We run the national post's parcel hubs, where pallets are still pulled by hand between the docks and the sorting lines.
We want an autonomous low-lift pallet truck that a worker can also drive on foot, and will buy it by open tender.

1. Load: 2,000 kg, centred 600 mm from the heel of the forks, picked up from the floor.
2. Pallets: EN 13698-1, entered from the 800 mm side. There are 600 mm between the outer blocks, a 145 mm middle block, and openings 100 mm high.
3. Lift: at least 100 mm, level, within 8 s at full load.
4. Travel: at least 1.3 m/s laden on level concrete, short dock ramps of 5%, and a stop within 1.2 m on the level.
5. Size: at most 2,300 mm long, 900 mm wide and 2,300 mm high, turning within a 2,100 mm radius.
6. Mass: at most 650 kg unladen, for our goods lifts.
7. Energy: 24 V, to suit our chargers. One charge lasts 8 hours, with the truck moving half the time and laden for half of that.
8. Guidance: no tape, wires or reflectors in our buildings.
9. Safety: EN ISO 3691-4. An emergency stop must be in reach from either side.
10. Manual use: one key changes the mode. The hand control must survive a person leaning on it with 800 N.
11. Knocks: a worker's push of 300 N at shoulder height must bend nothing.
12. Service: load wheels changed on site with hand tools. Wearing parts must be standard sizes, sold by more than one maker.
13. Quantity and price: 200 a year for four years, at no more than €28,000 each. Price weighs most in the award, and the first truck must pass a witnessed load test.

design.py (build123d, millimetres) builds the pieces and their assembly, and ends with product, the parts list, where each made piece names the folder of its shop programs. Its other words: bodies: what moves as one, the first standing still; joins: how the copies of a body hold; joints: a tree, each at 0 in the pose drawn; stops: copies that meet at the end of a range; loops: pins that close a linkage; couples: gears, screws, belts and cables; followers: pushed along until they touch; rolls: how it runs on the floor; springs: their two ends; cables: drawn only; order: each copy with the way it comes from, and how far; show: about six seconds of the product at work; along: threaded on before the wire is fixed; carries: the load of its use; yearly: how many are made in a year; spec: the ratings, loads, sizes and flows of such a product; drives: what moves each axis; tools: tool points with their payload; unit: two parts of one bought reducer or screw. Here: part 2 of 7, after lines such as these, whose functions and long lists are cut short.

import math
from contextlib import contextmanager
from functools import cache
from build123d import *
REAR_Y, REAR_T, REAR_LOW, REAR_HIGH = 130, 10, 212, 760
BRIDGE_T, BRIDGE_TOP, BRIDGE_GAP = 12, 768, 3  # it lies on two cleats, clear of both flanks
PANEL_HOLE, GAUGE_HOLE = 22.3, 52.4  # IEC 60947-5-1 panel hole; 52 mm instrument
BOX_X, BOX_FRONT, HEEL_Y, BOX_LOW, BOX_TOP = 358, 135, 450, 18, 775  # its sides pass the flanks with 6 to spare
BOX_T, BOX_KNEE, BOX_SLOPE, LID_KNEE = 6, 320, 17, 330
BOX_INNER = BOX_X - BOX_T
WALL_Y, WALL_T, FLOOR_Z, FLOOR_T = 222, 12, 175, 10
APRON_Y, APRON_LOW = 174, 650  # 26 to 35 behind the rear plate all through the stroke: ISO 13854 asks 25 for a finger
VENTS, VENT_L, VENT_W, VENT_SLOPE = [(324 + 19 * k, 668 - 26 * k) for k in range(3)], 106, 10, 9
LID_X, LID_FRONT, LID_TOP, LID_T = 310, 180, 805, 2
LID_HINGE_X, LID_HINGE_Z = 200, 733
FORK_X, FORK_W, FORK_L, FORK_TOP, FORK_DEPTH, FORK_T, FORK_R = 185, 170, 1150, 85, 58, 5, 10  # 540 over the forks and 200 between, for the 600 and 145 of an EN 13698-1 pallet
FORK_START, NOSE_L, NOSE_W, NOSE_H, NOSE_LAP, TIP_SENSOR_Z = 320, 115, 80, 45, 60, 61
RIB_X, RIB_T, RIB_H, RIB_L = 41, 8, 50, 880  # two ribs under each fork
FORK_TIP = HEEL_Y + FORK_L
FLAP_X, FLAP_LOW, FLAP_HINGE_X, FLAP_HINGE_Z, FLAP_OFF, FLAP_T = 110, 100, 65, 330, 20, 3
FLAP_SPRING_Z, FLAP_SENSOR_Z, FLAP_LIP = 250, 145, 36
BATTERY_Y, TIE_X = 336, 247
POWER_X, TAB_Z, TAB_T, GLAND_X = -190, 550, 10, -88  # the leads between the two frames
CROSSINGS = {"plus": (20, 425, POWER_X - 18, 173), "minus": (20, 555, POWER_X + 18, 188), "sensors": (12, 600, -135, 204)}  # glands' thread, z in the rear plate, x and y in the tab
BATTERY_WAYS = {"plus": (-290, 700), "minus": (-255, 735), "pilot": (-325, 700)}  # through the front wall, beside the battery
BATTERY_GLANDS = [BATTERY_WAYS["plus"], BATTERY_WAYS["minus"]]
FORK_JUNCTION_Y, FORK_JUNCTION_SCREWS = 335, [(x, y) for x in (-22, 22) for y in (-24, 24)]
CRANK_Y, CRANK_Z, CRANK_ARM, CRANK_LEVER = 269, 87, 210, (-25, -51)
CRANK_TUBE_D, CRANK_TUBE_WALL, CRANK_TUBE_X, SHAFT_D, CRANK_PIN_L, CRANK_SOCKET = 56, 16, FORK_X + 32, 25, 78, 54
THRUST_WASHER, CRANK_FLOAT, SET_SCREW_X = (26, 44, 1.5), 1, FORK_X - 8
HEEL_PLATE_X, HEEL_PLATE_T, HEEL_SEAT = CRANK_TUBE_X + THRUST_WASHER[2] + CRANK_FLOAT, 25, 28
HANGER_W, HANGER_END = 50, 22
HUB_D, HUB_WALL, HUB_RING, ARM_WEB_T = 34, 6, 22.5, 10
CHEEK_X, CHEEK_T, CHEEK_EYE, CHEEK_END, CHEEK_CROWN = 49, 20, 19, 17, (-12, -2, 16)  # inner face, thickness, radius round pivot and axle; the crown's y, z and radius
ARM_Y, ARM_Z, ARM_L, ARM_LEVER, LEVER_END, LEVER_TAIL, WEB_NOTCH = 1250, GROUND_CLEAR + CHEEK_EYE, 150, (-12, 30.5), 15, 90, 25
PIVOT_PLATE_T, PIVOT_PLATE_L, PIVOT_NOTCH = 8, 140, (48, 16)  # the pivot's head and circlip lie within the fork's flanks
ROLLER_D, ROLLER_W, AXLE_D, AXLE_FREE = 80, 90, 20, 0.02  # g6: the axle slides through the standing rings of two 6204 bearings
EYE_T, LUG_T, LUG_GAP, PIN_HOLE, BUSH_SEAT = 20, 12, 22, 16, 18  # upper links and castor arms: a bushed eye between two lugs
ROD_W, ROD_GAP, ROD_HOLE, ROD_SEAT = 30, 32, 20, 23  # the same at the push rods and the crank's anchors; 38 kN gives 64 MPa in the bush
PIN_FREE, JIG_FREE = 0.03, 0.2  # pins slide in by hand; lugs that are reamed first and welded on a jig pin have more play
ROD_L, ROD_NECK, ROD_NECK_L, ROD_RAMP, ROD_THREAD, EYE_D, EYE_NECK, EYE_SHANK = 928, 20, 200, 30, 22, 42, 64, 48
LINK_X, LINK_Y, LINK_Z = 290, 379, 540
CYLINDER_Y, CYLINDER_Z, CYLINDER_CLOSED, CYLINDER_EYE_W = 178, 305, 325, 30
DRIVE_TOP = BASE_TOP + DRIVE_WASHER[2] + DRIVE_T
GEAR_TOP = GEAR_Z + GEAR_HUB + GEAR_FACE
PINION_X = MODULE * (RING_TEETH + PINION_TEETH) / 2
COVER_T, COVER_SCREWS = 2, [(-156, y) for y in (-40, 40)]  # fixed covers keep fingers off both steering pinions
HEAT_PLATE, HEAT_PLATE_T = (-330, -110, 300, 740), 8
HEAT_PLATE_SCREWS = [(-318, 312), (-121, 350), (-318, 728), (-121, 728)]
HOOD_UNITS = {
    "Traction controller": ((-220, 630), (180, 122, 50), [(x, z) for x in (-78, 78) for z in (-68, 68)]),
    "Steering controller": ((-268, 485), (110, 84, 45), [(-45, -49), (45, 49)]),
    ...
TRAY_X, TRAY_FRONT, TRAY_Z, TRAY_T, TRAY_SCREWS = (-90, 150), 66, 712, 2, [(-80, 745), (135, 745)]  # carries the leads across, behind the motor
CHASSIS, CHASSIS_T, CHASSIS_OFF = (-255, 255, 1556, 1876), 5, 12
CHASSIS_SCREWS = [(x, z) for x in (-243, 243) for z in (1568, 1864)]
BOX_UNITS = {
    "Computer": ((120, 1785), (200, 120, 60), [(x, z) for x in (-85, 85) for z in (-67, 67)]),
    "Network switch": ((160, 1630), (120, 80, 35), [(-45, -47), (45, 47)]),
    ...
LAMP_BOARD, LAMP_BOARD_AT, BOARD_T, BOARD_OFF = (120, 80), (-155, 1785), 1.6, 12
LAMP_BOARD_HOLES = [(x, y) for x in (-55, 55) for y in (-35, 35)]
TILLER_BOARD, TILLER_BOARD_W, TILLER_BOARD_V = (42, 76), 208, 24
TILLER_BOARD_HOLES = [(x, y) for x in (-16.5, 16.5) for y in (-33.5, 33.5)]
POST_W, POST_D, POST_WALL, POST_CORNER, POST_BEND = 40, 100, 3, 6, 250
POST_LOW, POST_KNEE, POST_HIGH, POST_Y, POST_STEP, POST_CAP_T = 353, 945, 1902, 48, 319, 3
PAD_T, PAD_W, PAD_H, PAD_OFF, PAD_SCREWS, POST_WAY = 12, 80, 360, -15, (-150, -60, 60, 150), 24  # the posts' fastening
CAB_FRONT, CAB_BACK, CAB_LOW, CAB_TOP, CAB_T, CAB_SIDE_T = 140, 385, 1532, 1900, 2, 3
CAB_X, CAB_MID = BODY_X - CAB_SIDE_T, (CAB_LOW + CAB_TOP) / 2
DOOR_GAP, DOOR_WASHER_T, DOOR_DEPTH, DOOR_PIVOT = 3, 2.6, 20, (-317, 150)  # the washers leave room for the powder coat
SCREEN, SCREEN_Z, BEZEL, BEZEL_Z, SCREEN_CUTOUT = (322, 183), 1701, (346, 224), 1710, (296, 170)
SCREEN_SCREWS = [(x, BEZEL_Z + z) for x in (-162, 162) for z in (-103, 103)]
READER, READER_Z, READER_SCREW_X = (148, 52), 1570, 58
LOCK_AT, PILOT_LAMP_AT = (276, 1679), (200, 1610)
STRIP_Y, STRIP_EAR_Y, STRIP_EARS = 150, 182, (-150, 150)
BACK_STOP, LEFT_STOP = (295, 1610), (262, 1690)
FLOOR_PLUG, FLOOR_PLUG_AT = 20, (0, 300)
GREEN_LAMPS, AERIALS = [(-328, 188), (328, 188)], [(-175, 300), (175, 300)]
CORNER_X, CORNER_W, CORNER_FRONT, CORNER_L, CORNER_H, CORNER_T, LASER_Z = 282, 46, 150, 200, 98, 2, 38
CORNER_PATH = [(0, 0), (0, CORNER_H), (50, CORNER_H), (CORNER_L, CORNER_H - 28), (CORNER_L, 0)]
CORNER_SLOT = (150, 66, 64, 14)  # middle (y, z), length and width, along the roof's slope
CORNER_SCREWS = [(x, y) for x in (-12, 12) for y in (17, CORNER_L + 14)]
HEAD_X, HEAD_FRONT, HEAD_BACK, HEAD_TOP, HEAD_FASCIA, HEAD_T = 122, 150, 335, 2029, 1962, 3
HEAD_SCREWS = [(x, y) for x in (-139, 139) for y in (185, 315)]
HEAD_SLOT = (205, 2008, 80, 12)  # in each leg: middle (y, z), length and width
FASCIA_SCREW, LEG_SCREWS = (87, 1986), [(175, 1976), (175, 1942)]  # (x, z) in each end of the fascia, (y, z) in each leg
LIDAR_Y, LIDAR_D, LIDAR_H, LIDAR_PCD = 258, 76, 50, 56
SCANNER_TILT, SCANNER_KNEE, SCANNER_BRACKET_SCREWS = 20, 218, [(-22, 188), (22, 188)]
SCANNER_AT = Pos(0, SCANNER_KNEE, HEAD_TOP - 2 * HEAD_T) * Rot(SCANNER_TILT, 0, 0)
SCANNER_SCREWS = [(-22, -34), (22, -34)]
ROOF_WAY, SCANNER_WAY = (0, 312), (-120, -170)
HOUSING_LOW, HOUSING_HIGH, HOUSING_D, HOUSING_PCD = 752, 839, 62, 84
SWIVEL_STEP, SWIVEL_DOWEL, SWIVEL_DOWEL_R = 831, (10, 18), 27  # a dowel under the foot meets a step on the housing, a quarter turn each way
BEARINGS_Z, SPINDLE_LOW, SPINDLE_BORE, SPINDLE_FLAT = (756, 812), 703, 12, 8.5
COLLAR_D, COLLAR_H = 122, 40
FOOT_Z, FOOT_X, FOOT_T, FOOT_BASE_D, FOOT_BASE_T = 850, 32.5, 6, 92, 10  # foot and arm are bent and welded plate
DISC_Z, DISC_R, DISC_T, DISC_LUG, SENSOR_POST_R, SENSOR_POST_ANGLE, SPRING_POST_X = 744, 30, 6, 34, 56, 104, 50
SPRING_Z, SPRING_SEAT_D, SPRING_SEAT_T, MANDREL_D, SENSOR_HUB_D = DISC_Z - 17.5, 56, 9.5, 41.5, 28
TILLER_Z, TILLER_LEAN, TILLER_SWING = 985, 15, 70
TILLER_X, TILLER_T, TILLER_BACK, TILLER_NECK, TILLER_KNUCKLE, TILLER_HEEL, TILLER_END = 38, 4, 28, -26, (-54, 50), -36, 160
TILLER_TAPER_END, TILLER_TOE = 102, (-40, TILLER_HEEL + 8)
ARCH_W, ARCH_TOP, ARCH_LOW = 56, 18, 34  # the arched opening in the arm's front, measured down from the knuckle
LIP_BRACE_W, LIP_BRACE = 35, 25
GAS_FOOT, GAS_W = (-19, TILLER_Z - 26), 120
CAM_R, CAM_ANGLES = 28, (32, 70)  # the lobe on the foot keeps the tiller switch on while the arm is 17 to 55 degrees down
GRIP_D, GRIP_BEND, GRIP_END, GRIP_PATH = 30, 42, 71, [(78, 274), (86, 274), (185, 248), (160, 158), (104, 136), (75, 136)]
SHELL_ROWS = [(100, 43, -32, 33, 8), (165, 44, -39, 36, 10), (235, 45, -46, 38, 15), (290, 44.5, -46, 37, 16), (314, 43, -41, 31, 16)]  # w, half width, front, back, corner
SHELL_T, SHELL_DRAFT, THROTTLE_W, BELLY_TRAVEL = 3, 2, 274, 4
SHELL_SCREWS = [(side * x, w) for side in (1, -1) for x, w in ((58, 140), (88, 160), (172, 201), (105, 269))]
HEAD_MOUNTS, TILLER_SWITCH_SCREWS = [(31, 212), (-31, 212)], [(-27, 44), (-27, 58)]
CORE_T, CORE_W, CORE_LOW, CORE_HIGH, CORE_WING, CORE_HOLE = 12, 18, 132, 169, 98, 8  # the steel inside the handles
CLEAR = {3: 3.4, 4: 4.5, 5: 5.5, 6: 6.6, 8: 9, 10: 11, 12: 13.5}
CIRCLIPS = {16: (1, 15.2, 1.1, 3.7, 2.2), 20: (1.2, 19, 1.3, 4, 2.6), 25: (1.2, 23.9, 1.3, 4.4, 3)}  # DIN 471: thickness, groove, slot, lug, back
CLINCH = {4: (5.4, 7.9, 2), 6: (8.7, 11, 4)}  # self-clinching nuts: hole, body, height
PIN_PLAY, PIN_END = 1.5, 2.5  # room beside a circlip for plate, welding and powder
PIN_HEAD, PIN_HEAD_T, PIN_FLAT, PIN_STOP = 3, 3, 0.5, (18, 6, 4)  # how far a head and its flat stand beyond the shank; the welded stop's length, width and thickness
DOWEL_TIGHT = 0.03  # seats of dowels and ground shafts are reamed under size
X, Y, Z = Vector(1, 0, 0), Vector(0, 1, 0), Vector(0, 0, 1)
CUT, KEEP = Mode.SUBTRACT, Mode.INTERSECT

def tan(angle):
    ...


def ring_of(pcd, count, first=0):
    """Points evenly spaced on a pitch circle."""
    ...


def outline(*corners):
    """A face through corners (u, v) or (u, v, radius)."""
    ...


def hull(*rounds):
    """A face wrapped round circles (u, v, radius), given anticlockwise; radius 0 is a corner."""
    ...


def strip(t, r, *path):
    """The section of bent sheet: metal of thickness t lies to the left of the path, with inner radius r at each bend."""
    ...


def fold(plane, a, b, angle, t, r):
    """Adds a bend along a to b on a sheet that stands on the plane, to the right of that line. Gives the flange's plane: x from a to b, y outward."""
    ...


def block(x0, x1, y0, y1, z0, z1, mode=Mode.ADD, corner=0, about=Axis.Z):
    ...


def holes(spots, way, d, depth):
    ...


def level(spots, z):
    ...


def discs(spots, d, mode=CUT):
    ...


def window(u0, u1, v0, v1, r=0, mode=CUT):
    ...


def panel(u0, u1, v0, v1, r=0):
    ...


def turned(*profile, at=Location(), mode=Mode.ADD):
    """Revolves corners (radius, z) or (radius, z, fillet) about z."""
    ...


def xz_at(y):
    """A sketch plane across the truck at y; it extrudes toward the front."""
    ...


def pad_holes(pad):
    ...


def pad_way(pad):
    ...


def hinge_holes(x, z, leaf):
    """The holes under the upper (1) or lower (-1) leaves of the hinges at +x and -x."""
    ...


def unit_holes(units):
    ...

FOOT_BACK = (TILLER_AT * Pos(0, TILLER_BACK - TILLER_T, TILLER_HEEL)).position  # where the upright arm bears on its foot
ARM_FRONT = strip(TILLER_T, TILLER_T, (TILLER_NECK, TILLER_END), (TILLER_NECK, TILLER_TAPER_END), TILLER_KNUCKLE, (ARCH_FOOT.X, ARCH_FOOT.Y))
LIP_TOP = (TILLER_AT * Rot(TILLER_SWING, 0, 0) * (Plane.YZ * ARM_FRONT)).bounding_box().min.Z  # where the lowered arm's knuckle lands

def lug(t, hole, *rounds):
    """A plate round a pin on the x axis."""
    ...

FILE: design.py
@cache
def make_encoder_cover():
    """Stands over the steering encoder and its pinion; the encoder's lead leaves through a notch."""
    t, near, far, leg, foot, top = COVER_T, -122, -181, 29, 47, GEAR_TOP + 3
    with BuildPart() as cover:
        with BuildSketch(Plane.YZ.offset(far + 2 * t)):
            add(strip(t, t, (-foot, DRIVE_TOP), (-leg, DRIVE_TOP), (-leg, top), (leg, top), (leg, DRIVE_TOP), (foot, DRIVE_TOP)))
        extrude(amount=near - far - 2 * t)
        with BuildSketch(Plane.XY.offset(top)):  # reaches over the ring gear, up to the motor plate
            panel(near, -111, -26, 26)
        extrude(amount=t)
        with BuildSketch(fold(Plane.XY.offset(top), (far + 2 * t, -26), (far + 2 * t, 26), -90, t, t)):
            panel(0, 52, 0, top - t - DRIVE_TOP - 5)
        extrude(amount=t)
        block(far, -166, -foot, foot, DRIVE_TOP, DRIVE_TOP + 5, CUT)  # the feet end with the drive plate
        block(-PINION_X - 4, 4 - PINION_X, -foot, 1 - leg, DRIVE_TOP, DRIVE_TOP + 21, CUT)
        holes(level(COVER_SCREWS, DRIVE_TOP), Z, CLEAR[5], t)
    return cover.part


@cache
def make_cable_tray():
    left, right = TRAY_X
    with BuildPart() as tray:
        with BuildSketch(Plane.YZ.offset(left)):
            add(strip(TRAY_T, TRAY_T, (TRAY_FRONT, TRAY_Z + 22), (TRAY_FRONT, TRAY_Z), (REAR_Y, TRAY_Z), (REAR_Y, REAR_HIGH)))
        extrude(amount=right - left)
        with BuildSketch(Plane.XY.offset(TRAY_Z)):  # slots for cable ties
            with Locations(((left + right) / 2, (TRAY_FRONT + REAR_Y) / 2)):
                with GridLocations(100, 20, 3, 3):
                    SlotOverall(10, 4)
        extrude(amount=TRAY_T, mode=CUT)
        holes([(x, REAR_Y, z) for x, z in TRAY_SCREWS], -Y, CLEAR[6], TRAY_T)
    return tray.part


@cache
def make_heat_plate():
    with BuildPart() as plate:
        with BuildSketch(Plane.XZ):
            panel(*HEAT_PLATE, 6)
            discs(HEAT_PLATE_SCREWS, CLEAR[6])
            discs(unit_holes(HOOD_UNITS), 5)
        extrude(amount=HEAT_PLATE_T)
    return plate.part


# ================================================================ fork frame
BOX_END = BOX_TOP - (HEEL_Y - BOX_KNEE) * tan(BOX_SLOPE)
HEEL_INNER, WALL_BACK = HEEL_Y - BOX_T, WALL_Y + WALL_T
NOSE_Y, FLANK_FLAT = FORK_TIP - NOSE_L, FORK_TOP - FORK_T - FORK_R - 1


@cache
def make_fork():
    half, low = FORK_W / 2, FORK_TOP - FORK_DEPTH
    with BuildPart() as fork:
        with BuildSketch(xz_at(NOSE_Y - FORK_T)):
            add(strip(FORK_T, FORK_R, (half, low), (half, FORK_TOP), (-half, FORK_TOP), (-half, low)))
        extrude(amount=NOSE_Y - FORK_T - FORK_START)
        flat = half - FORK_T - FORK_R
        with BuildSketch(Plane.XY.offset(FORK_TOP - FORK_T)):
            right = [(flat - 1, NOSE_Y - FORK_T), (flat - 1, NOSE_Y), (half, NOSE_Y), (NOSE_W / 2, FORK_TIP, FORK_R + FORK_T)]
            add(outline(*right, *[(-p[0], *p[1:]) for p in right[::-1]]))
            discs([(side * (flat - 1), NOSE_Y - FORK_T / 2) for side in (1, -1)], FORK_T)  # the bends' relief slits end round
        extrude(amount=FORK_T)
        block(-52, 52, ARM_Y - 42, ARM_Y + ARM_L + 48, FORK_TOP - FORK_T, FORK_TOP, CUT, 18)  # the load wheel's window
        with BuildSketch(Plane.YZ):  # room for head, stop and circlip of the wheel arm's pivot
            panel(ARM_Y - PIVOT_NOTCH[0] / 2, ARM_Y + PIVOT_NOTCH[0] / 2, 0, ARM_Z + PIVOT_NOTCH[1], 14)
        extrude(amount=half, both=True, mode=CUT)
    return fork.part


@cache
def make_pivot_plate():
    """Doubles the fork's flank from inside, and carries the wheel arm's pivot. Its lower edge is a skid that ramps down to the level of the arm's cheeks from both ends."""
    half, top, low = PIVOT_PLATE_L / 2, FLANK_FLAT - ARM_Z, FORK_TOP - FORK_DEPTH + 3 - ARM_Z
    return lug(PIVOT_PLATE_T, AXLE_D, (0, 0, CHEEK_EYE), (half, low, 0), (half, top, 0), (-half, top, 0), (-half, low, 0))


@cache
def make_fork_rib():
    with BuildPart() as rib:
        with BuildSketch(Plane.XZ):
            Rectangle(RIB_T, RIB_H)
        extrude(amount=-RIB_L)
    return rib.part


@cache
def make_fork_nose():
    """The wall under the fork's tip. Its tails lap inside the flanks and are welded to them, so the fork's depth runs through to the tip."""
    top, x, tail = FORK_TOP - FORK_T, FORK_W / 2 - FORK_T, NOSE_Y - FORK_T - NOSE_LAP
    right = [(x, tail), (x, NOSE_Y + NOSE_L * 2 * FORK_T / (FORK_W - NOSE_W)), (NOSE_W / 2, FORK_TIP)]
    with BuildPart() as nose:
        with BuildSketch(Plane.XY.offset(top)):
            add(strip(FORK_T, FORK_R, *right, *[(-a, b) for a, b in right[::-1]]))
        extrude(amount=-NOSE_H)
        block(-x, x, tail - FORK_R, NOSE_Y, FLANK_FLAT, top + FORK_R, CUT, FORK_T, Axis.X)  # the tails pass under the fork's bends
        holes([(0, FORK_TIP, TIP_SENSOR_Z)], -Y, 18, FORK_T)
    return nose.part


@cache
def make_box_side():
    with BuildPart() as side:
        with BuildSketch(Plane.YZ):
            add(outline((BOX_FRONT, 52, 5), (230, 52, 8), (245, BOX_LOW, 8), (HEEL_Y, BOX_LOW, 5), (HEEL_Y, BOX_END), (BOX_KNEE, BOX_TOP, 6), (BOX_FRONT, BOX_TOP, 3)))
            with Locations(*VENTS):
                SlotOverall(VENT_L, VENT_W, rotation=-VENT_SLOPE, mode=CUT)
        extrude(amount=BOX_T / 2, both=True)
    return side.part


@cache
def make_heel_wall():
    r = FORK_R + FORK_T
    with BuildPart() as wall:
        with BuildSketch(Plane.XZ):
            panel(-BOX_INNER, BOX_INNER, FORK_TOP - FORK_DEPTH, LID_HINGE_Z - 2)
            for x in (FORK_X, -FORK_X):
                add(outline((x - FORK_W / 2, 0), (x + FORK_W / 2, 0), (x + FORK_W / 2, FORK_TOP, r), (x - FORK_W / 2, FORK_TOP, r)), mode=CUT)
            discs(hinge_holes(LID_HINGE_X, LID_HINGE_Z, -1), 6)
            discs([(0, FLAP_SPRING_Z)], 6)
            discs([(0, FLAP_SENSOR_Z)], 12)
        extrude(amount=BOX_T)
    return wall.part


@cache
def make_front_wall():
    with BuildPart() as wall:
        with BuildSketch(Plane.XZ):
            panel(-BOX_INNER, BOX_INNER, FLOOR_Z, BOX_TOP - 3)
            for x in (LINK_X, -LINK_X):
                window(x - 17, x + 17, LINK_Z - 72, LINK_Z + 72, 8)
            discs([BATTERY_WAYS["pilot"]], POST_WAY)
            discs(BATTERY_GLANDS, 20)
        extrude(amount=WALL_T)
    return wall.part


@cache
def make_box_floor():
    with BuildPart() as floor:
        with BuildSketch():
            panel(-BOX_INNER, BOX_INNER, WALL_BACK, HEEL_INNER)
            discs([(TIE_X, BATTERY_Y), (-TIE_X, BATTERY_Y)], 10)
            discs([(x, FORK_JUNCTION_Y + y) for x, y in FORK_JUNCTION_SCREWS], 5)
        extrude(amount=FLOOR_T)
    return floor.part


@cache
def make_box_top():
    with BuildPart() as top:
        with BuildSketch(Plane.YZ):
            add(strip(3, 3, (HEEL_INNER, BOX_END + BOX_T * tan(BOX_SLOPE)), (BOX_KNEE, BOX_TOP), (APRON_Y, BOX_TOP), (APRON_Y, APRON_LOW)))
        extrude(amount=BOX_INNER, both=True)
        block(-35, 35, 0, WALL_Y, 0, APRON_LOW + 60, CUT, 8, Axis.Y)  # the cylinder's head
        block(18 - LID_X, LID_X - 18, WALL_BACK + 4, HEEL_Y + 50, 700, BOX_TOP, CUT, 10)
    return top.part


@cache
def make_cable_tab():
    """Takes the pull of the three leads that hang between the frames."""
    with BuildPart() as tab:
        with BuildSketch():
            left, right, front = POWER_X - 37, POWER_X + 70, CROSSINGS["plus"][3] - 20
            add(outline((left, WALL_Y), (left, front, 8), (right, front, 8), (right, WALL_Y)))
            for d, _, x, y in CROSSINGS.values():
                discs([(x, y)], d)
        extrude(amount=TAB_T)
    return tab.part


@cache
def make_heel_plate():
    """Stands on the fork's end and carries the crank."""
    with BuildPart() as plate:
        with BuildSketch(Plane.YZ):
            add(outline((WALL_BACK, CRANK_Z - 34, 25), (FORK_START, CRANK_Z - 34, 10), (FORK_START, FORK_TOP), (HEEL_INNER, FORK_TOP), (HEEL_INNER, FLOOR_Z), (WALL_BACK, FLOOR_Z)))
            discs([(CRANK_Y, CRANK_Z)], HEEL_SEAT)
        extrude(amount=HEEL_PLATE_T / 2, both=True)
    return plate.part


@cache
def make_heel_gusset():
    """Stands over the fork's inner rib and ties it to the box floor and the heel wall"""
    with BuildPart() as gusset:
        with BuildSketch(Plane.YZ):
            panel(FORK_START, HEEL_INNER, FORK_TOP, FLOOR_Z)
        extrude(amount=RIB_T / 2, both=True)
    return gusset.part


@cache
def make_cylinder_head_lug():
    reach = WALL_Y - CYLINDER_Y
    return lug(LUG_T, SHAFT_D, (0, 0, 26), (reach, -32, 0), (reach, BOX_TOP - 8 - CYLINDER_Z - CYLINDER_CLOSED, 0), (reach - 18, BOX_TOP - 8 - CYLINDER_Z - CYLINDER_CLOSED, 0))


@cache
def make_rear_link_lug():
    return lug(LUG_T, PIN_HOLE + JIG_FREE, (0, 0, 20), (HEEL_INNER - LINK_Y, -45, 0), (HEEL_INNER - LINK_Y, 45, 0))


@cache
def make_switch_vane():
    with BuildPart() as vane:
        with BuildSketch(Plane.YZ):
            add(outline((0, -20), (0, 20), (-57, 8, 2), (-57, -8, 2)))
        extrude(amount=LUG_T / 2, both=True)
    return vane.part


@cache
def make_flap_rail():
    with BuildPart() as rail:
        with BuildSketch(Plane.XZ):
            panel(-FLAP_X, FLAP_X, FLAP_HINGE_Z + 2, FLAP_HINGE_Z + 32, 3)
            discs(hinge_holes(FLAP_HINGE_X, FLAP_HINGE_Z, 1), 6)
        extrude(amount=FLAP_OFF)
    return rail.part


@cache
def make_flap():
    """The pallet meets its lip, and swings it onto its switch before the load can touch the hinges."""
    with BuildPart() as flap:
        with BuildSketch(Plane.YZ):
            add(strip(FLAP_T, FLAP_T, (-FLAP_T, FLAP_HINGE_Z - 2), (-FLAP_T, FLAP_LOW), (FLAP_LIP, FLAP_LOW)))
        extrude(amount=FLAP_X, both=True)
        fillet(flap.faces().sort_by(Axis.Y)[-1].edges().filter_by(Axis.Z), 15)
        holes([(x, 0, z) for x, z in hinge_holes(FLAP_HINGE_X, FLAP_HINGE_Z, -1)], -Y, CLINCH[6][0], FLAP_T)
        holes([(0, 0, FLAP_SPRING_Z)], -Y, 10, FLAP_T)
    return flap.part


@cache
def make_lid():
    t, x, under = LID_T, LID_X - 2 * LID_T, LID_TOP - LID_T
    drop = under - t - BOX_TOP
    with BuildPart() as lid:
        with BuildSketch(Plane.YZ):
            add(strip(t, t, (HEEL_Y, LID_HINGE_Z + 2), (HEEL_Y, LID_TOP - (HEEL_Y - LID_KNEE) * tan(BOX_SLOPE)), (LID_KNEE, LID_TOP), (LID_FRONT, LID_TOP), (LID_FRONT, BOX_TOP)))
        extrude(amount=x, both=True)
        slope = Plane(Pos(0, LID_KNEE, LID_TOP) * Rot(-BOX_SLOPE, 0, 0) * Pos(0, 0, -t))
        for plane, near, far, deep in ((Plane.XY.offset(under), LID_FRONT + 5, LID_KNEE - 2, drop - 1), (slope, 2, 121, drop + 1)):
            for side in (1, -1):
                ends = ((side * x, far), (side * x, near))[::side]
                with BuildSketch(fold(plane, *ends, -90, t, t)):
                    add(outline((0, 0), (far - near, 0), (far - near - 4, deep), (4, deep)))
                    if plane is not slope:  # a notch to lift it by
                        window(40, far - near - 40, 10, 2 * deep, 6)
                extrude(amount=t)
        holes([(x, HEEL_Y, z) for x, z in hinge_holes(LID_HINGE_X, LID_HINGE_Z, 1)], -Y, CLINCH[6][0], t)
    return lid.part


@cache
def make_clamp_bar():
    with BuildPart() as bar:
        with BuildSketch(Plane.YZ):
            add(strip(3, 3, (-28, 20), (-28, 0), (28, 0), (28, 20)))
        extrude(amount=TIE_X + 16, both=True)
        holes([(TIE_X, 0, 0), (-TIE_X, 0, 0)], Z, CLEAR[10], 3)
    return bar.part


# ================================================================ lift linkage
def tube(d, wall, half):
    with BuildPart() as piece:
        with BuildSketch(Plane.YZ):
            Circle(d / 2)
            Circle(d / 2 - wall, mode=CUT)
        extrude(amount=half, both=True)
    return piece.part


@cache
def make_crank_tube():
    with BuildPart() as crank:
        add(tube(CRANK_TUBE_D, CRANK_TUBE_WALL, CRANK_TUBE_X))
        for side in (1, -1):  # a pin's socket, and its set screw where the bending stress is least
            holes([(side * CRANK_TUBE_X, 0, 0)], X * -side, SHAFT_D, CRANK_SOCKET)
            holes([(side * SET_SCREW_X, 0, 0)], -Z, 8, CRANK_TUBE_D)
    return crank.part


@cache
def make_crank_plate():
    with BuildPart() as plate:
        with BuildSketch(Plane.YZ):
            add(hull((0, 0, 40), (-CRANK_ARM, 0, HANGER_END), (*CRANK_LEVER, 20)))
            discs([(0, 0)], CRANK_TUBE_D + 0.3)
            discs([(-CRANK_ARM, 0), CRANK_LEVER], ROD_HOLE)
        extrude(amount=LUG_T / 2, both=True)
    return plate.part


CRANK_PIN_X, CRANK_PIN_R, NECK_R = HEEL_PLATE_X + HEEL_PLATE_T + PIN_PLAY, (SHAFT_D - PIN_FREE) / 2, 11
NECK = (CRANK_PIN_X - SET_SCREW_X - 4.5, CRANK_PIN_X - SET_SCREW_X + 4.5)
CRANK_PIN = [(0, -3), (15, -3), (15, 0), (CRANK_PIN_R, 0), (CRANK_PIN_R, NECK[0]), (NECK_R, NECK[0]), (NECK_R, NECK[1]), (CRANK_PIN_R, NECK[1]),
             (CRANK_PIN_R, CRANK_PIN_L - 1), (CRANK_PIN_R - 1, CRANK_PIN_L), (0, CRANK_PIN_L)]


@cache
def make_crank_pin():
    """Runs in the heel plate's bush; a set screw in the crank bears in its neck."""
    return round_piece(CRANK_PIN)


@cache
def make_upper_link():
    with BuildPart() as link:
        with BuildSketch(Plane.YZ):
            add(hull((0, 0, 19), (-CRANK_ARM, 0, 19)))
            discs([(0, 0), (-CRANK_ARM, 0)], BUSH_SEAT)
        extrude(amount=EYE_T / 2, both=True)
    return link.part


ROD_TAPPED, ROD_PITCH, ROD_R, ROD_RAMP_L = 42, 1.5, ROD_W / 2, (ROD_W - ROD_NECK) / 2 / tan(ROD_RAMP)
ROD_EYE_END = -ROD_R * tan(ROD_RAMP / 2)
ROD_CORNERS = [(ROD_R, ROD_R, ROD_R), (ROD_EYE_END, ROD_R, ROD_R), (ROD_EYE_END - ROD_RAMP_L, ROD_NECK / 2, 10), (ROD_RAMP_L - ROD_NECK_L, ROD_NECK / 2, 10), (-ROD_NECK_L, ROD_R), (-ROD_L, ROD_R)]  # its upper edge


@cache
def make_push_rod():
    """Square bar along -y from its rear eye. A neck passes between the fork's top and the arm's hub; the front end is tapped for the adjusting eye."""
    with BuildPart() as rod:
        with BuildSketch(Plane.YZ):
            add(outline(*ROD_CORNERS, *[(p[0], -p[1], *p[2:]) for p in ROD_CORNERS[::-1]]))
            discs([(0, 0)], ROD_SEAT)
        extrude(amount=ROD_R, both=True)
        holes([(0, -ROD_L, 0)], Y, ROD_THREAD, ROD_TAPPED)
        holes([(0, -ROD_L, 0)], Y, ROD_THREAD - ROD_PITCH, ROD_TAPPED + 8)
    return rod.part


EYE_BLANK = [(0, -EYE_D / 2), (EYE_D / 2, -EYE_D / 2, EYE_D / 2), (EYE_D / 2, 6, 10), (11.5, 22, 10), (11.5, EYE_NECK), (9.7, EYE_NECK), (9.7, EYE_NECK + 4),
             (ROD_THREAD / 2, EYE_NECK + 4), (ROD_THREAD / 2, EYE_NECK + EYE_SHANK - 1.5), (ROD_THREAD / 2 - 1.5, EYE_NECK + EYE_SHANK), (0, EYE_NECK + EYE_SHANK)]


@cache
def make_rod_eye():
    """M22 x 1.5 shank along z; the pin lies along x."""
    with BuildPart() as eye:
        turned(*EYE_BLANK)
        for side in (1, -1):
            block(side * ROD_W / 2, side * EYE_D, -EYE_D, EYE_D, -EYE_D, EYE_D, CUT)
        holes([(-ROD_W, 0, 0)], X, ROD_SEAT, 2 * ROD_W)
    return eye.part


HUB_SEAT = 23


@cache
def make_arm_hub():
    """Carries the levers; it is welded all round between the cheeks, and reamed in line with them."""
    with BuildPart() as hub:
        add(tube(HUB_D, HUB_WALL, CHEEK_X))
        holes([(-CHEEK_X, 0, 0)], X, HUB_SEAT, 2 * CHEEK_X)
    return hub.part


def hub_saddle():
    """Opens a plate of the wheel arm underneath, so that nothing hangs lower than the hub."""
    discs([(0, 0)], HUB_D + 0.3)
    window(-HUB_D, 10, -HUB_D, -5)
    window(-HUB_D, ARM_L + HUB_D, -HUB_D, 0.5 - HUB_D / 2)


@cache
def make_arm_cheek():
    """Its closed eye holds the pivot's bush over the whole length, and the crown ahead of it takes the push rod's thrust. The rod's pin passes over it."""
    eye = (0, 0, CHEEK_EYE)
    with BuildPart() as cheek:
        with BuildSketch(Plane.YZ):
            add(hull(CHEEK_CROWN, eye, (ARM_L, 0, CHEEK_END), eye))
            discs([(0, 0)], HUB_SEAT)
            discs([(ARM_L, 0)], AXLE_D)
        extrude(amount=CHEEK_T / 2, both=True)
    return cheek.part


@cache
def make_arm_web():
    """Ties the cheeks to the hub, so that the hub alone doesn't take their bending."""
    notch, end = ROD_GAP / 2 + LUG_T + 0.5, ARM_L - ROLLER_D / 2 - 6
    with BuildPart() as web:
        with BuildSketch():
            panel(-CHEEK_X, CHEEK_X, HUB_D / 2, end)
            window(-notch, notch, 0, WEB_NOTCH, 1)
        extrude(amount=ARM_WEB_T / 2, both=True)
    return web.part


@cache
def make_arm_lever():
    """Sits on the hub; its tail is welded along the web."""
    with BuildPart() as lever:
        with BuildSketch(Plane.YZ):
            add(hull((0, 0, HUB_RING), (LEVER_TAIL, 0, 0), (LEVER_TAIL, ARM_WEB_T, 0), (*ARM_LEVER, LEVER_END)))
            hub_saddle()
            window(WEB_NOTCH - 0.5, LEVER_TAIL, -HUB_D, ARM_WEB_T / 2)
            discs([ARM_LEVER], ROD_HOLE)
        extrude(amount=LUG_T / 2, both=True)
    return lever.part


def headed_pin(size, grip, free=PIN_FREE, tip=PIN_END):
    """The profile of a pin whose head bears at z = 0; the circlip's groove lies beyond the grip."""
    _, groove, slot, _, _ = CIRCLIPS[size]
    r, head, start = (size - free) / 2, size / 2 + PIN_HEAD, grip + PIN_PLAY
    end = start + slot + tip
    return [(0, -PIN_HEAD_T), (head, -PIN_HEAD_T), (head, 0), (r, 0), (r, start), (groove / 2, start), (groove / 2, start + slot), (r, start + slot), (r, end - 1), (r - 1, end), (0, end)]


def grooved_end(size, grip):
    """The profile of one end of a ground shaft that has a circlip at each end; its middle is z = 0."""
    _, groove, slot, _, _ = CIRCLIPS[size]
    r, start = size / 2, (grip + PIN_PLAY) / 2
    end = start + slot + PIN_END
    return [(r, start), (groove / 2, start), (groove / 2, start + slot), (r, start + slot), (r, end - 1), (r - 1, end), (0, end)]


LINK_GRIP, ROD_GRIP, CYLINDER_GRIP = [gap + 2 * LUG_T for gap in (LUG_GAP, ROD_GAP, CYLINDER_EYE_W + 1)]
PIVOT_GRIP, AXLE_GRIP = FORK_W - 2 * FORK_T, 2 * (CHEEK_X + CHEEK_T)
LINK_PIN, ROD_PIN, CYLINDER_PIN = headed_pin(PIN_HOLE, LINK_GRIP), headed_pin(ROD_HOLE, ROD_GRIP), headed_pin(SHAFT_D, CYLINDER_GRIP, JIG_FREE)
ARM_PIVOT, ROLLER_AXLE, TILLER_PIN = headed_pin(AXLE_D, PIVOT_GRIP, tip=2), headed_pin(AXLE_D, AXLE_GRIP, AXLE_FREE), grooved_end(16, 2 * TILLER_X)
PINS = {"Link pin": (PIN_HOLE, LINK_GRIP), "Rod pin": (ROD_HOLE, ROD_GRIP), "Cylinder pin": (SHAFT_D, CYLINDER_GRIP), "Arm pivot": (AXLE_D, PIVOT_GRIP), "Roller axle": (AXLE_D, AXLE_GRIP)}


def round_piece(profile):
    with BuildPart() as piece:
        turned(*profile)
    return piece.part


def flatted_pin(profile, size):
    """The flat on its head lies against a stop on the lug, so that the joint turns in the bush."""
    with BuildPart() as piece:
        turned(*profile)
        block(size / 2 + PIN_FLAT, size, -size, size, -PIN_HEAD_T, 0, CUT)
    return piece.part


@cache
def make_pin_stop():
    length, width, t = PIN_STOP
    with BuildPart() as stop:
        with BuildSketch():
            panel(0, width, -length / 2, length / 2, 1)
        extrude(amount=-t)
    return stop.part


def both_ends(end):
    return round_piece([(r, -z) for r, z in end[::-1]] + end)


@cache
def make_link_pin():
    return flatted_pin(LINK_PIN, PIN_HOLE)


@cache
def make_rod_pin():
    return flatted_pin(ROD_PIN, ROD_HOLE)


@cache
def make_cylinder_pin():
    return flatted_pin(CYLINDER_PIN, SHAFT_D)


@cache
def make_arm_pivot():
    return flatted_pin(ARM_PIVOT, AXLE_D)


@cache
def make_roller_axle():
    return flatted_pin(ROLLER_AXLE, AXLE_D)


@cache
def make_tiller_pin():
    return both_ends(TILLER_PIN)


def sleeve(bore, outer, length):
    with BuildPart() as piece:
        turned((bore / 2, 0), (outer / 2, 0), (outer / 2, length), (bore / 2, length))
    return piece.part


ROLLER_SPACER = (21, 27, ROLLER_W - 2 * 14)


@cache
def make_roller_spacer():
    return sleeve(*ROLLER_SPACER)


# ================================================================ gantry
POST_PATH = [(POST_Y, POST_LOW), (POST_Y, POST_KNEE), (POST_Y + POST_STEP, POST_KNEE + POST_STEP), (POST_Y + POST_STEP, POST_HIGH)]

@cache
def make_right_post():
    with BuildPart() as post:
        with BuildLine(Plane.YZ):
            FilletPolyline(*POST_PATH, radius=POST_BEND)
        with BuildSketch(Plane.XY.offset(POST_LOW)):
            with Locations((0, POST_Y)):
                RectangleRounded(POST_W, POST_D, POST_CORNER)
                RectangleRounded(POST_W - 2 * POST_WALL, POST_D - 2 * POST_WALL, POST_CORNER - POST_WALL, mode=CUT)
        sweep()
        for pad in (0, 1):
            holes([(-POST_W / 2, *spot) for spot in pad_holes(pad)], X, 12, POST_WALL)  # room for the screws' tips
            holes([(-POST_W / 2, *pad_way(pad))], X, POST_WAY, POST_WALL)
    return post.part


@cache
def make_left_post():
    with BuildPart() as post:
        add(make_right_post())
        mirror(about=Plane.YZ, mode=Mode.REPLACE)
    return post.part


@cache
def make_post_pad():
    with BuildPart() as pad:
        with BuildSketch(Plane.YZ):
            panel(-PAD_W / 2, PAD_W / 2, -PAD_H / 2, PAD_H / 2, 6)
            discs([(PAD_OFF, z) for z in PAD_SCREWS], 10)
            discs([(PAD_OFF, 0)], POST_WAY)
        extrude(amount=PAD_T / 2, both=True)
    return pad.part


@cache
def make_post_cap():
    with BuildPart() as cap:
        with BuildSketch():
            RectangleRounded(POST_W - 2, POST_D - 2, POST_CORNER - 1)
        extrude(amount=POST_CAP_T)
    return cap.part


CORNER_HOLES = [(side * CORNER_X + x, CORNER_FRONT + y) for side in (1, -1) for x, y in CORNER_SCREWS]
CORNER_WAYS = [(side * CORNER_X, CORNER_FRONT + 130) for side in (1, -1)]


@cache
def make_cab_shell():
    """Roof, back and floor of the control box."""
    with BuildPart() as shell:
        with BuildSketch(Plane.YZ):
            add(strip(CAB_T, CAB_T, (CAB_FRONT, CAB_LOW), (CAB_BACK, CAB_LOW), (CAB_BACK, CAB_TOP), (CAB_FRONT, CAB_TOP)))
        extrude(amount=CAB_X, both=True)
        for spots, d in ((HEAD_SCREWS, CLINCH[4][0]), (CORNER_HOLES, CLEAR[4]), (GREEN_LAMPS + AERIALS, 12.3), (CORNER_WAYS, 12), ([ROOF_WAY], 30)):
            holes(level(spots, CAB_TOP), -Z, d, CAB_T)
        holes([(*DOOR_PIVOT, CAB_LOW)], Z, 8.3, CAB_TOP - CAB_LOW)
        holes([(*FLOOR_PLUG_AT, CAB_LOW)], Z, FLOOR_PLUG, CAB_T)
        holes([(BACK_STOP[0], CAB_BACK, BACK_STOP[1])], -Y, PANEL_HOLE, CAB_T)
        holes([(x, CAB_BACK, z) for x, z in CHASSIS_SCREWS], -Y, 8.7, CAB_T)
    return shell.part


def cab_side(panel_hole):
    with BuildPart() as side:
        with BuildSketch(Plane.YZ):
            add(outline((CAB_FRONT, CAB_LOW), (CAB_BACK, CAB_LOW, 2 * CAB_T), (CAB_BACK, CAB_TOP, 2 * CAB_T), (CAB_FRONT, CAB_TOP)))
            discs(pad_holes(1), CLEAR[10])
            discs([pad_way(1)], POST_WAY)
            discs([(STRIP_EAR_Y, CAB_MID + z) for z in STRIP_EARS], CLINCH[4][0])
            discs([(STRIP_EAR_Y, CAB_MID)], 8)
            discs([panel_hole], PANEL_HOLE)
        extrude(amount=CAB_SIDE_T / 2, both=True)
    return side.part


@cache
def make_right_cab_side():
    return cab_side(PILOT_LAMP_AT)


@cache
def make_left_cab_side():
    return cab_side(LEFT_STOP)


@cache
def make_lock_keeper():
    """Stops the door in front, and takes the lock's cam behind."""
    y = CAB_FRONT + DOOR_DEPTH
    with BuildPart() as keeper:
        with BuildSketch():
            add(strip(CAB_T, CAB_T, (LOCK_AT[0] + 35, y), (CAB_X, y), (CAB_X, y + 22)))
        extrude(amount=30, both=True)
    return keeper.part


DOOR_X, DOOR_LOW, DOOR_TOP = CAB_X - DOOR_GAP, CAB_LOW + CAB_T + DOOR_GAP, CAB_TOP - CAB_T - DOOR_GAP


@cache
def make_door():
    t, face = CAB_T, xz_at(CAB_FRONT + CAB_T)
    x, low, top = DOOR_X - 2 * t, DOOR_LOW + 2 * t, DOOR_TOP - 2 * t
    with BuildPart() as door:
        with BuildSketch(face):
            panel(-x, x, low, top)
            window(-SCREEN_CUTOUT[0] / 2, SCREEN_CUTOUT[0] / 2, BEZEL_Z - SCREEN_CUTOUT[1] / 2, BEZEL_Z + SCREEN_CUTOUT[1] / 2, 3)
            discs(SCREEN_SCREWS + [(READER_SCREW_X, READER_Z), (-READER_SCREW_X, READER_Z)], CLEAR[4])
            discs([(0, READER_Z)], 14)
            add(Pos(*LOCK_AT) * (Face(Wire.make_circle(9.6)) & outline((-10, -8.1), (10, -8.1), (10, 8.1), (-10, 8.1))), mode=CUT)
        extrude(amount=t)
        for a, b in (((1 - x, top), (x - 1, top)), ((x, top - 1), (x, low + 1)), ((x - 1, low), (1 - x, low)), ((-x, low + 1), (-x, top - 1))):
            with BuildSketch(fold(face, a, b, -90, t, t)):
                panel(0, math.dist(a, b), 0, DOOR_DEPTH - 2 * t)
            extrude(amount=t)
        holes([(*DOOR_PIVOT, DOOR_LOW)], Z, CLINCH[6][0], t)
        holes([(*DOOR_PIVOT, DOOR_TOP)], -Z, CLINCH[6][0], t)
    return door.part


LAMP_BOARD_SCREWS = [(LAMP_BOARD_AT[0] + x, LAMP_BOARD_AT[1] + z) for x, z in LAMP_BOARD_HOLES]


@cache
def make_chassis_plate():
    with BuildPart() as plate:
        with BuildSketch(Plane.XZ):
            panel(*CHASSIS, 6)
            discs(CHASSIS_SCREWS, CLEAR[6])
            discs(unit_holes(BOX_UNITS), 4)
            discs(LAMP_BOARD_SCREWS, 4.2)
        extrude(amount=CHASSIS_T)
    return plate.part


def board(size, spots, d):
    with BuildPart() as bare:
        with BuildSketch():
            Rectangle(*size)
            discs(spots, d)
        extrude(amount=BOARD_T)
    return bare.part


@cache
def make_lamp_board():
    return board(LAMP_BOARD, LAMP_BOARD_HOLES, 3.2)


@cache
def make_tiller_board():
    return board(TILLER_BOARD, TILLER_BOARD_HOLES, 3.2)


@cache
def make_sensor_bridge():
    t, foot = HEAD_T, HEAD_X + 28
    x = HEAD_X - 2 * t - 1
    with BuildPart() as bridge:
        with BuildSketch(xz_at(HEAD_BACK)):
            add(strip(t, t, (-foot, CAB_TOP), (t - HEAD_X, CAB_TOP), (t - HEAD_X, HEAD_TOP - t), (HEAD_X - t, HEAD_TOP - t), (HEAD_X - t, CAB_TOP), (foot, CAB_TOP)))
        extrude(amount=HEAD_BACK - HEAD_FRONT - 2 * t)
        with BuildSketch(fold(Plane.XY.offset(HEAD_TOP - t), (x, HEAD_FRONT + 2 * t), (-x, HEAD_FRONT + 2 * t), -90, t, t)):
            deep = HEAD_TOP - 2 * t - HEAD_FASCIA
            add(outline((0, 0), (2 * x, 0), (2 * x, deep, 4), (0, deep, 4)))
        extrude(amount=t)
        with BuildSketch(Plane.YZ):
            with Locations(HEAD_SLOT[:2]):
                SlotOverall(*HEAD_SLOT[2:])
        extrude(amount=HEAD_X, both=True, mode=CUT)
        holes(level(HEAD_SCREWS, CAB_TOP), Z, CLEAR[4], t)
        holes(level(SCANNER_BRACKET_SCREWS + [(x, LIDAR_Y + y) for x, y in ring_of(LIDAR_PCD, 3, 90)], HEAD_TOP), -Z, CLEAR[4], t)
        holes([(0, LIDAR_Y + 4, HEAD_TOP)], -Z, 16, t)
        holes([(side * FASCIA_SCREW[0], HEAD_FRONT, FASCIA_SCREW[1]) for side in (1, -1)], Y, CLEAR[5], t)
        holes([(-HEAD_X, *spot) for spot in LEG_SCREWS], X, CLEAR[5], 2 * HEAD_X)
    return bridge.part


@cache
def make_right_fascia_angle():
    """Ties the sensor bridge's fascia to its leg from inside."""
    t, x, y = CORNER_T, HEAD_X - HEAD_T, HEAD_FRONT + HEAD_T
    low, high = LEG_SCREWS[1][1] - 10, FASCIA_SCREW[1] + 10
    with BuildPart() as angle:
        with BuildSketch(Plane.XY.offset(low)):
            add(strip(t, t, (FASCIA_SCREW[0] - 10, y), (x, y), (x, LEG_SCREWS[0][0] + 10)))
        extrude(amount=high - low)
        block(0, x, y, y + 3 * t, low, HEAD_FASCIA + 2, CUT)
        holes([(FASCIA_SCREW[0], y, FASCIA_SCREW[1])], Y, CLINCH[4][0], t)
        holes([(x, *spot) for spot in LEG_SCREWS], -X, CLINCH[4][0], t)
    return angle.part


@cache
def make_left_fascia_angle():
    with BuildPart() as angle:
        add(make_right_fascia_angle())
        mirror(about=Plane.YZ, mode=Mode.REPLACE)
    return angle.part


@cache
def make_scanner_bracket():
    end = (SCANNER_AT * Pos(0, 0, -52)).position
    with BuildPart() as bracket:
        with BuildSketch(Plane.YZ):
            add(strip(HEAD_T, HEAD_T, (174, HEAD_TOP - 2 * HEAD_T), (SCANNER_KNEE, HEAD_TOP - 2 * HEAD_T), (end.Y, end.Z)))
        extrude(amount=32, both=True)
        holes(level(SCANNER_BRACKET_SCREWS, HEAD_TOP - HEAD_T), -Z, CLINCH[4][0], HEAD_T)
        holes([(SCANNER_AT * Pos(x, 0, z)).position for x, z in SCANNER_SCREWS], Plane(SCANNER_AT).y_dir, CLEAR[4], HEAD_T)
    return bracket.part


@cache
def make_corner_housing():
    """Face, roof and back of the laser marker's housing, with its two feet; the face is y = 0."""
    t = CORNER_T
    with BuildPart() as housing:
        with BuildSketch(Plane.YZ):
            add(strip(t, t, (CORNER_L - t + 26, t), (CORNER_L, t), *CORNER_PATH[-2::-1], (26, 0)))
        extrude(amount=CORNER_W / 2 - t, both=True)
        holes(level(CORNER_SCREWS, 0), Z, CLINCH[4][0], t)
        holes([(0, 0, LASER_Z)], Y, 12.3, t)
    return housing.part


@cache
def make_corner_cheek():
    with BuildPart() as cheek:
        with BuildSketch(Plane.YZ):
            add(outline(*[(y, z, 2 * CORNER_T if z else 0) for y, z in CORNER_PATH]))
            (y0, z0), (y1, z1) = CORNER_PATH[2:4]
            with Locations(CORNER_SLOT[:2]):
                SlotOverall(*CORNER_SLOT[2:], rotation=math.degrees(math.atan2(z1 - z0, y1 - y0)), mode=CUT)
        extrude(amount=CORNER_T / 2, both=True)
    return cheek.part


# ================================================================ tiller
BORE_CLIP_Z, BEARING_SPACER = BEARINGS_Z[1] + 12, (42, 46, BEARINGS_Z[1] - BEARINGS_Z[0] - 12)
HOUSING_R, HOUSING_FLANGE, HOUSING_FLANGE_T = HOUSING_D / 2, 49, 10
HOUSING_BELOW = [(HOUSING_R - 1, HOUSING_LOW), (HOUSING_R, HOUSING_LOW + 1), (HOUSING_R, BRIDGE_TOP), (HOUSING_FLANGE, BRIDGE_TOP)]
HOUSING_ABOVE = [(HOUSING_R - 1, HOUSING_HIGH), (HOUSING_R, HOUSING_HIGH - 1), (HOUSING_R, BRIDGE_TOP + HOUSING_FLANGE_T), (HOUSING_FLANGE, BRIDGE_TOP + HOUSING_FLANGE_T)]
HOUSING_BORE = [(24.3, HOUSING_HIGH), (24.3, SWIVEL_STEP - 0.5), (23.49, SWIVEL_STEP - 1.3), (23.49, BEARINGS_Z[0]), (20.5, BEARINGS_Z[0]), (20.5, HOUSING_LOW)]  # N7 for two 6005 bearings
BORE_GROOVE = (24.75, BORE_CLIP_Z, BORE_CLIP_Z + 1.85)  # DIN 472


@cache
def make_tiller_housing():
    r, low, high = BORE_GROOVE
    with BuildPart() as housing:
        turned(*HOUSING_BELOW, *HOUSING_ABOVE[::-1], *HOUSING_BORE)
        holes([(0, 0, low)], Z, 2 * r, high - low)
        block(-HOUSING_D, HOUSING_D, -HOUSING_D, SWIVEL_DOWEL[0] / 2, SWIVEL_STEP, HOUSING_HIGH, CUT)
        holes(level(ring_of(HOUSING_PCD, 4, 45), BRIDGE_TOP), Z, CLEAR[6], HOUSING_FLANGE_T)
    return housing.part


@cache
def make_bearing_spacer():
    return sleeve(*BEARING_SPACER)


SPINDLE_STEP, SEAT_R = DISC_Z + DISC_T, 25.01 / 2  # k5 for two 6005 bearings
SPINDLE_BLANK = [(SPINDLE_BORE / 2, SPINDLE_LOW), (9, SPINDLE_LOW), (10, SPINDLE_LOW + 1), (10, SPINDLE_STEP), (11.7, SPINDLE_STEP), (SEAT_R, SPINDLE_STEP + 0.8), (SEAT_R, BEARINGS_Z[0] - 1.3), (11.95, BEARINGS_Z[0] - 1.3),
                 (11.95, BEARINGS_Z[0]), (SEAT_R, BEARINGS_Z[0]), (SEAT_R, BORE_CLIP_Z), (15.5, BORE_CLIP_Z), (15.5, FOOT_Z), (SPINDLE_BORE / 2, FOOT_Z)]


@cache
def make_tiller_spindle():
    with BuildPart() as spindle:
        turned(*SPINDLE_BLANK)
        block(-11, -SPINDLE_FLAT, -11, 11, SPINDLE_LOW, SPINDLE_STEP, CUT)  # drives the centring disc and the sensor
    return spindle.part


@cache
def make_centring_disc():
    with BuildPart() as disc:
        with BuildSketch():
            Circle(DISC_R)
            add(hull((0, 0, 8), (DISC_LUG, 0, 8)))
            add(Face(Wire.make_circle(10.1)) & outline((-SPINDLE_FLAT - 0.1, -12), (12, -12), (12, 12), (-SPINDLE_FLAT - 0.1, 12)), mode=CUT)
            discs([(DISC_LUG, 0)], 5)
        extrude(amount=DISC_T)
    return disc.part


@cache
def make_spring_seat():
    """The centring spring stands on its flange, round its mandrel, and under the disc; the hub's set screw pins it."""
    bore, top = SENSOR_HUB_D / 2 + 0.15, DISC_Z - SPRING_Z - 0.5
    with BuildPart() as collar:
        turned((bore, -SPRING_SEAT_T), (SPRING_SEAT_D / 2, -SPRING_SEAT_T), (SPRING_SEAT_D / 2, 0), (MANDREL_D / 2, 0, 0.5), (MANDREL_D / 2, top, 0.8), (bore, top))
        holes([(0, 0, -SPRING_SEAT_T / 2)], -X, 4.3, SPRING_SEAT_D)
    return collar.part


COLLAR_PROFILE = [(COLLAR_D / 2 - 4, 0), (COLLAR_D / 2, 0), (COLLAR_D / 2 - 0.5, 11, 2), (57.5, 12, 1), (57, 21, 2), (54.5, 22, 1), (54, 31, 2), (51.5, 32, 1), (51, COLLAR_H, 1.5), (47.5, COLLAR_H), (47.5, 19, 1),
                  (HOUSING_D / 2 - 0.3, 19), (HOUSING_D / 2 - 0.3, 15), (52, 15, 1), (53, 8, 1), (COLLAR_D / 2 - 4.5, 7, 1)]


@cache
def make_collar():
    with BuildPart() as collar:
        turned(*COLLAR_PROFILE)
    return collar.part


@cache
def make_foot_base():
    with BuildPart() as base:
        with BuildSketch():
            Circle(FOOT_BASE_D / 2)
            discs([(0, 0)], 31.3)
            discs([(0, -SWIVEL_DOWEL_R)], SWIVEL_DOWEL[0] - DOWEL_TIGHT)
        extrude(amount=FOOT_BASE_T)
    return base.part


@cache
def make_tiller_foot():
    r, lip, back = 8, LIP_TOP - 8, FOOT_BACK.Y - 2
    front = FOOT_T + r + 2 - FOOT_X
    with BuildPart() as foot:
        with BuildSketch(Plane.XY.offset(FOOT_Z)):
            add(strip(FOOT_T, r, (-FOOT_X, back), (-FOOT_X, -FOOT_X), (FOOT_X, -FOOT_X), (FOOT_X, back)))
        extrude(amount=lip - FOOT_Z)
        for x in (FOOT_X - FOOT_T, -FOOT_X):
            with BuildSketch(Plane.YZ.offset(x)):
                add(hull((0, TILLER_Z, 19), (front, lip + 18, 0), (back, lip + 18, 0), (back, FOOT_BACK.Z - 4, 0)))
                add(hull((*GAS_FOOT, 11), (front, lip + 18, 0), (0, GAS_FOOT[1], 0)))
                add(Pos(0, TILLER_Z) * (Face(Wire.make_circle(CAM_R)) & outline((0, 0), *[ring_of(4 * CAM_R, 1, 90 + a)[0] for a in CAM_ANGLES])))
                panel(front, back, lip, lip + 18)
                discs([(0, TILLER_Z)], BUSH_SEAT)
                discs([GAS_FOOT], 8 - DOWEL_TIGHT)
            extrude(amount=FOOT_T)
    return foot.part


@cache
def make_foot_back():
    """Closes the foot; the upright arm bears on it."""
    with BuildPart() as plate:
        with BuildSketch(Plane.XZ):
            panel(FOOT_T - FOOT_X, FOOT_X - FOOT_T, FOOT_Z, FOOT_BACK.Z)
        extrude(amount=FOOT_T)
    return plate.part


@cache
def make_foot_lip():
    """The lowered arm lands on it."""
    with BuildPart() as lip:
        with BuildSketch():
            add(outline((-31, -64, 8), (31, -64, 8), (31, -20), (-31, -20)))
        extrude(amount=8)
    return lip.part


@cache
def make_lip_brace():
    """A wedge between the foot's face and its lip."""
    with BuildPart() as brace:
        with BuildSketch(Plane.YZ):
            add(outline((0, 0), (-LIP_BRACE, 0), (-LIP_BRACE, -2), (0, -LIP_BRACE - 2)))
        extrude(amount=LIP_BRACE_W / 2, both=True)
    return brace.part


@cache
def make_tiller_arm():
    t, web = TILLER_T, TILLER_BACK - 2 * TILLER_T - 2
    with BuildPart() as arm:
        with BuildSketch(Plane.XY.offset(TILLER_HEEL)):
            add(strip(t, t, (TILLER_X, web), (TILLER_X, TILLER_BACK), (-TILLER_X, TILLER_BACK), (-TILLER_X, web)))
        extrude(amount=TILLER_END - TILLER_HEEL)
        for x in (TILLER_X - t, -TILLER_X):
            with BuildSketch(Plane.YZ.offset(x)):
                add(outline((web, TILLER_HEEL), (web, TILLER_END), (TILLER_NECK, TILLER_END), (TILLER_NECK, TILLER_TAPER_END, 2 * t), (*TILLER_KNUCKLE, 2 * t), (*TILLER_TOE, 16)))
                discs([(0, 0)], PIN_HOLE - DOWEL_TIGHT)
                discs([(0, GAS_W)], 8 - DOWEL_TIGHT)
                window(-CORE_T / 2 - 0.2, CORE_T / 2 + 0.2, CORE_LOW, TILLER_END)  # takes the handles' core
            extrude(amount=t)
        holes([(x, TILLER_BACK, w) for x, w in TILLER_SWITCH_SCREWS], -Y, 4, t)  # play to set the switch's gap
    return arm.part


@cache
def make_arm_front():
    with BuildPart() as front:
        with BuildSketch(Plane.YZ):
            add(ARM_FRONT)
        extrude(amount=TILLER_X - TILLER_T, both=True)
        with BuildSketch(Plane((0, *TILLER_KNUCKLE), X, X.cross(Vector(0, *TILLER_TOE) - Vector(0, *TILLER_KNUCKLE)))):
            panel(-ARCH_W / 2, ARCH_W / 2, ARCH_TOP, 2 * ARCH_LOW, ARCH_LOW - ARCH_TOP - 2)
        extrude(amount=2 * TILLER_T, both=True, mode=CUT)
    return front.part


@cache
def make_handle_core():
    """Welded across the arm's end. It runs through both handles and takes the hands' force, so the shells and the throttle's shaft take none; two horns carry the head's body."""
    (x, w), horn, heel = HEAD_MOUNTS[0], 7.5, GRIP_PATH[-1]
    with BuildPart() as core:
        with BuildSketch(Plane.XZ) as flat:
            with BuildLine():
                FilletPolyline(*GRIP_PATH, radius=GRIP_BEND)
            trace(line_width=CORE_W)
            add(outline((0, CORE_LOW), (TILLER_X + 6, CORE_LOW), (TILLER_X + 11, heel[1] - CORE_W / 2), (heel[0], heel[1] - CORE_W / 2), (CORE_WING, heel[1]), (CORE_WING, CORE_HIGH, 9),
                        (x + horn, CORE_HIGH, 6), (x + horn, w + horn, 7), (x - horn, w + horn, 7), (x - horn, TILLER_END, 6), (0, TILLER_END)))
            fillet(flat.vertices().filter_by(lambda v: abs(v.X - CORE_WING) < 0.01).sort_by(Axis.Y)[0], 4)
            mirror(about=Plane.YZ)
            discs(SHELL_SCREWS, CORE_HOLE)
            discs(HEAD_MOUNTS, 5)
        extrude(amount=CORE_T / 2, both=True)
    return core.part


SHELL_LOW, SHELL_TOP, SHELL_GUIDE = SHELL_ROWS[0][0], SHELL_ROWS[-1][0], 14
ACCELERATOR, BELLY_STEM, HORN_PAD, HORN_BODY, HORN_FACE = (40, 34, 30), (50, 28), (76, 28), (50, 18), -48
SCREW_SEAT = CORE_T / 2 + SHELL_T


def drawn(half, low, high, corner, draft=SHELL_DRAFT):
    """A section that is widest on the shells' parting line, u = -half to half at v = 0, and draws in toward v = low and high."""
    near, far = half + low * tan(draft), half - high * tan(draft)
    return outline((half, 0), (far, high, corner), (-far, high, corner), (-half, 0), (-near, low, corner), (near, low, corner))
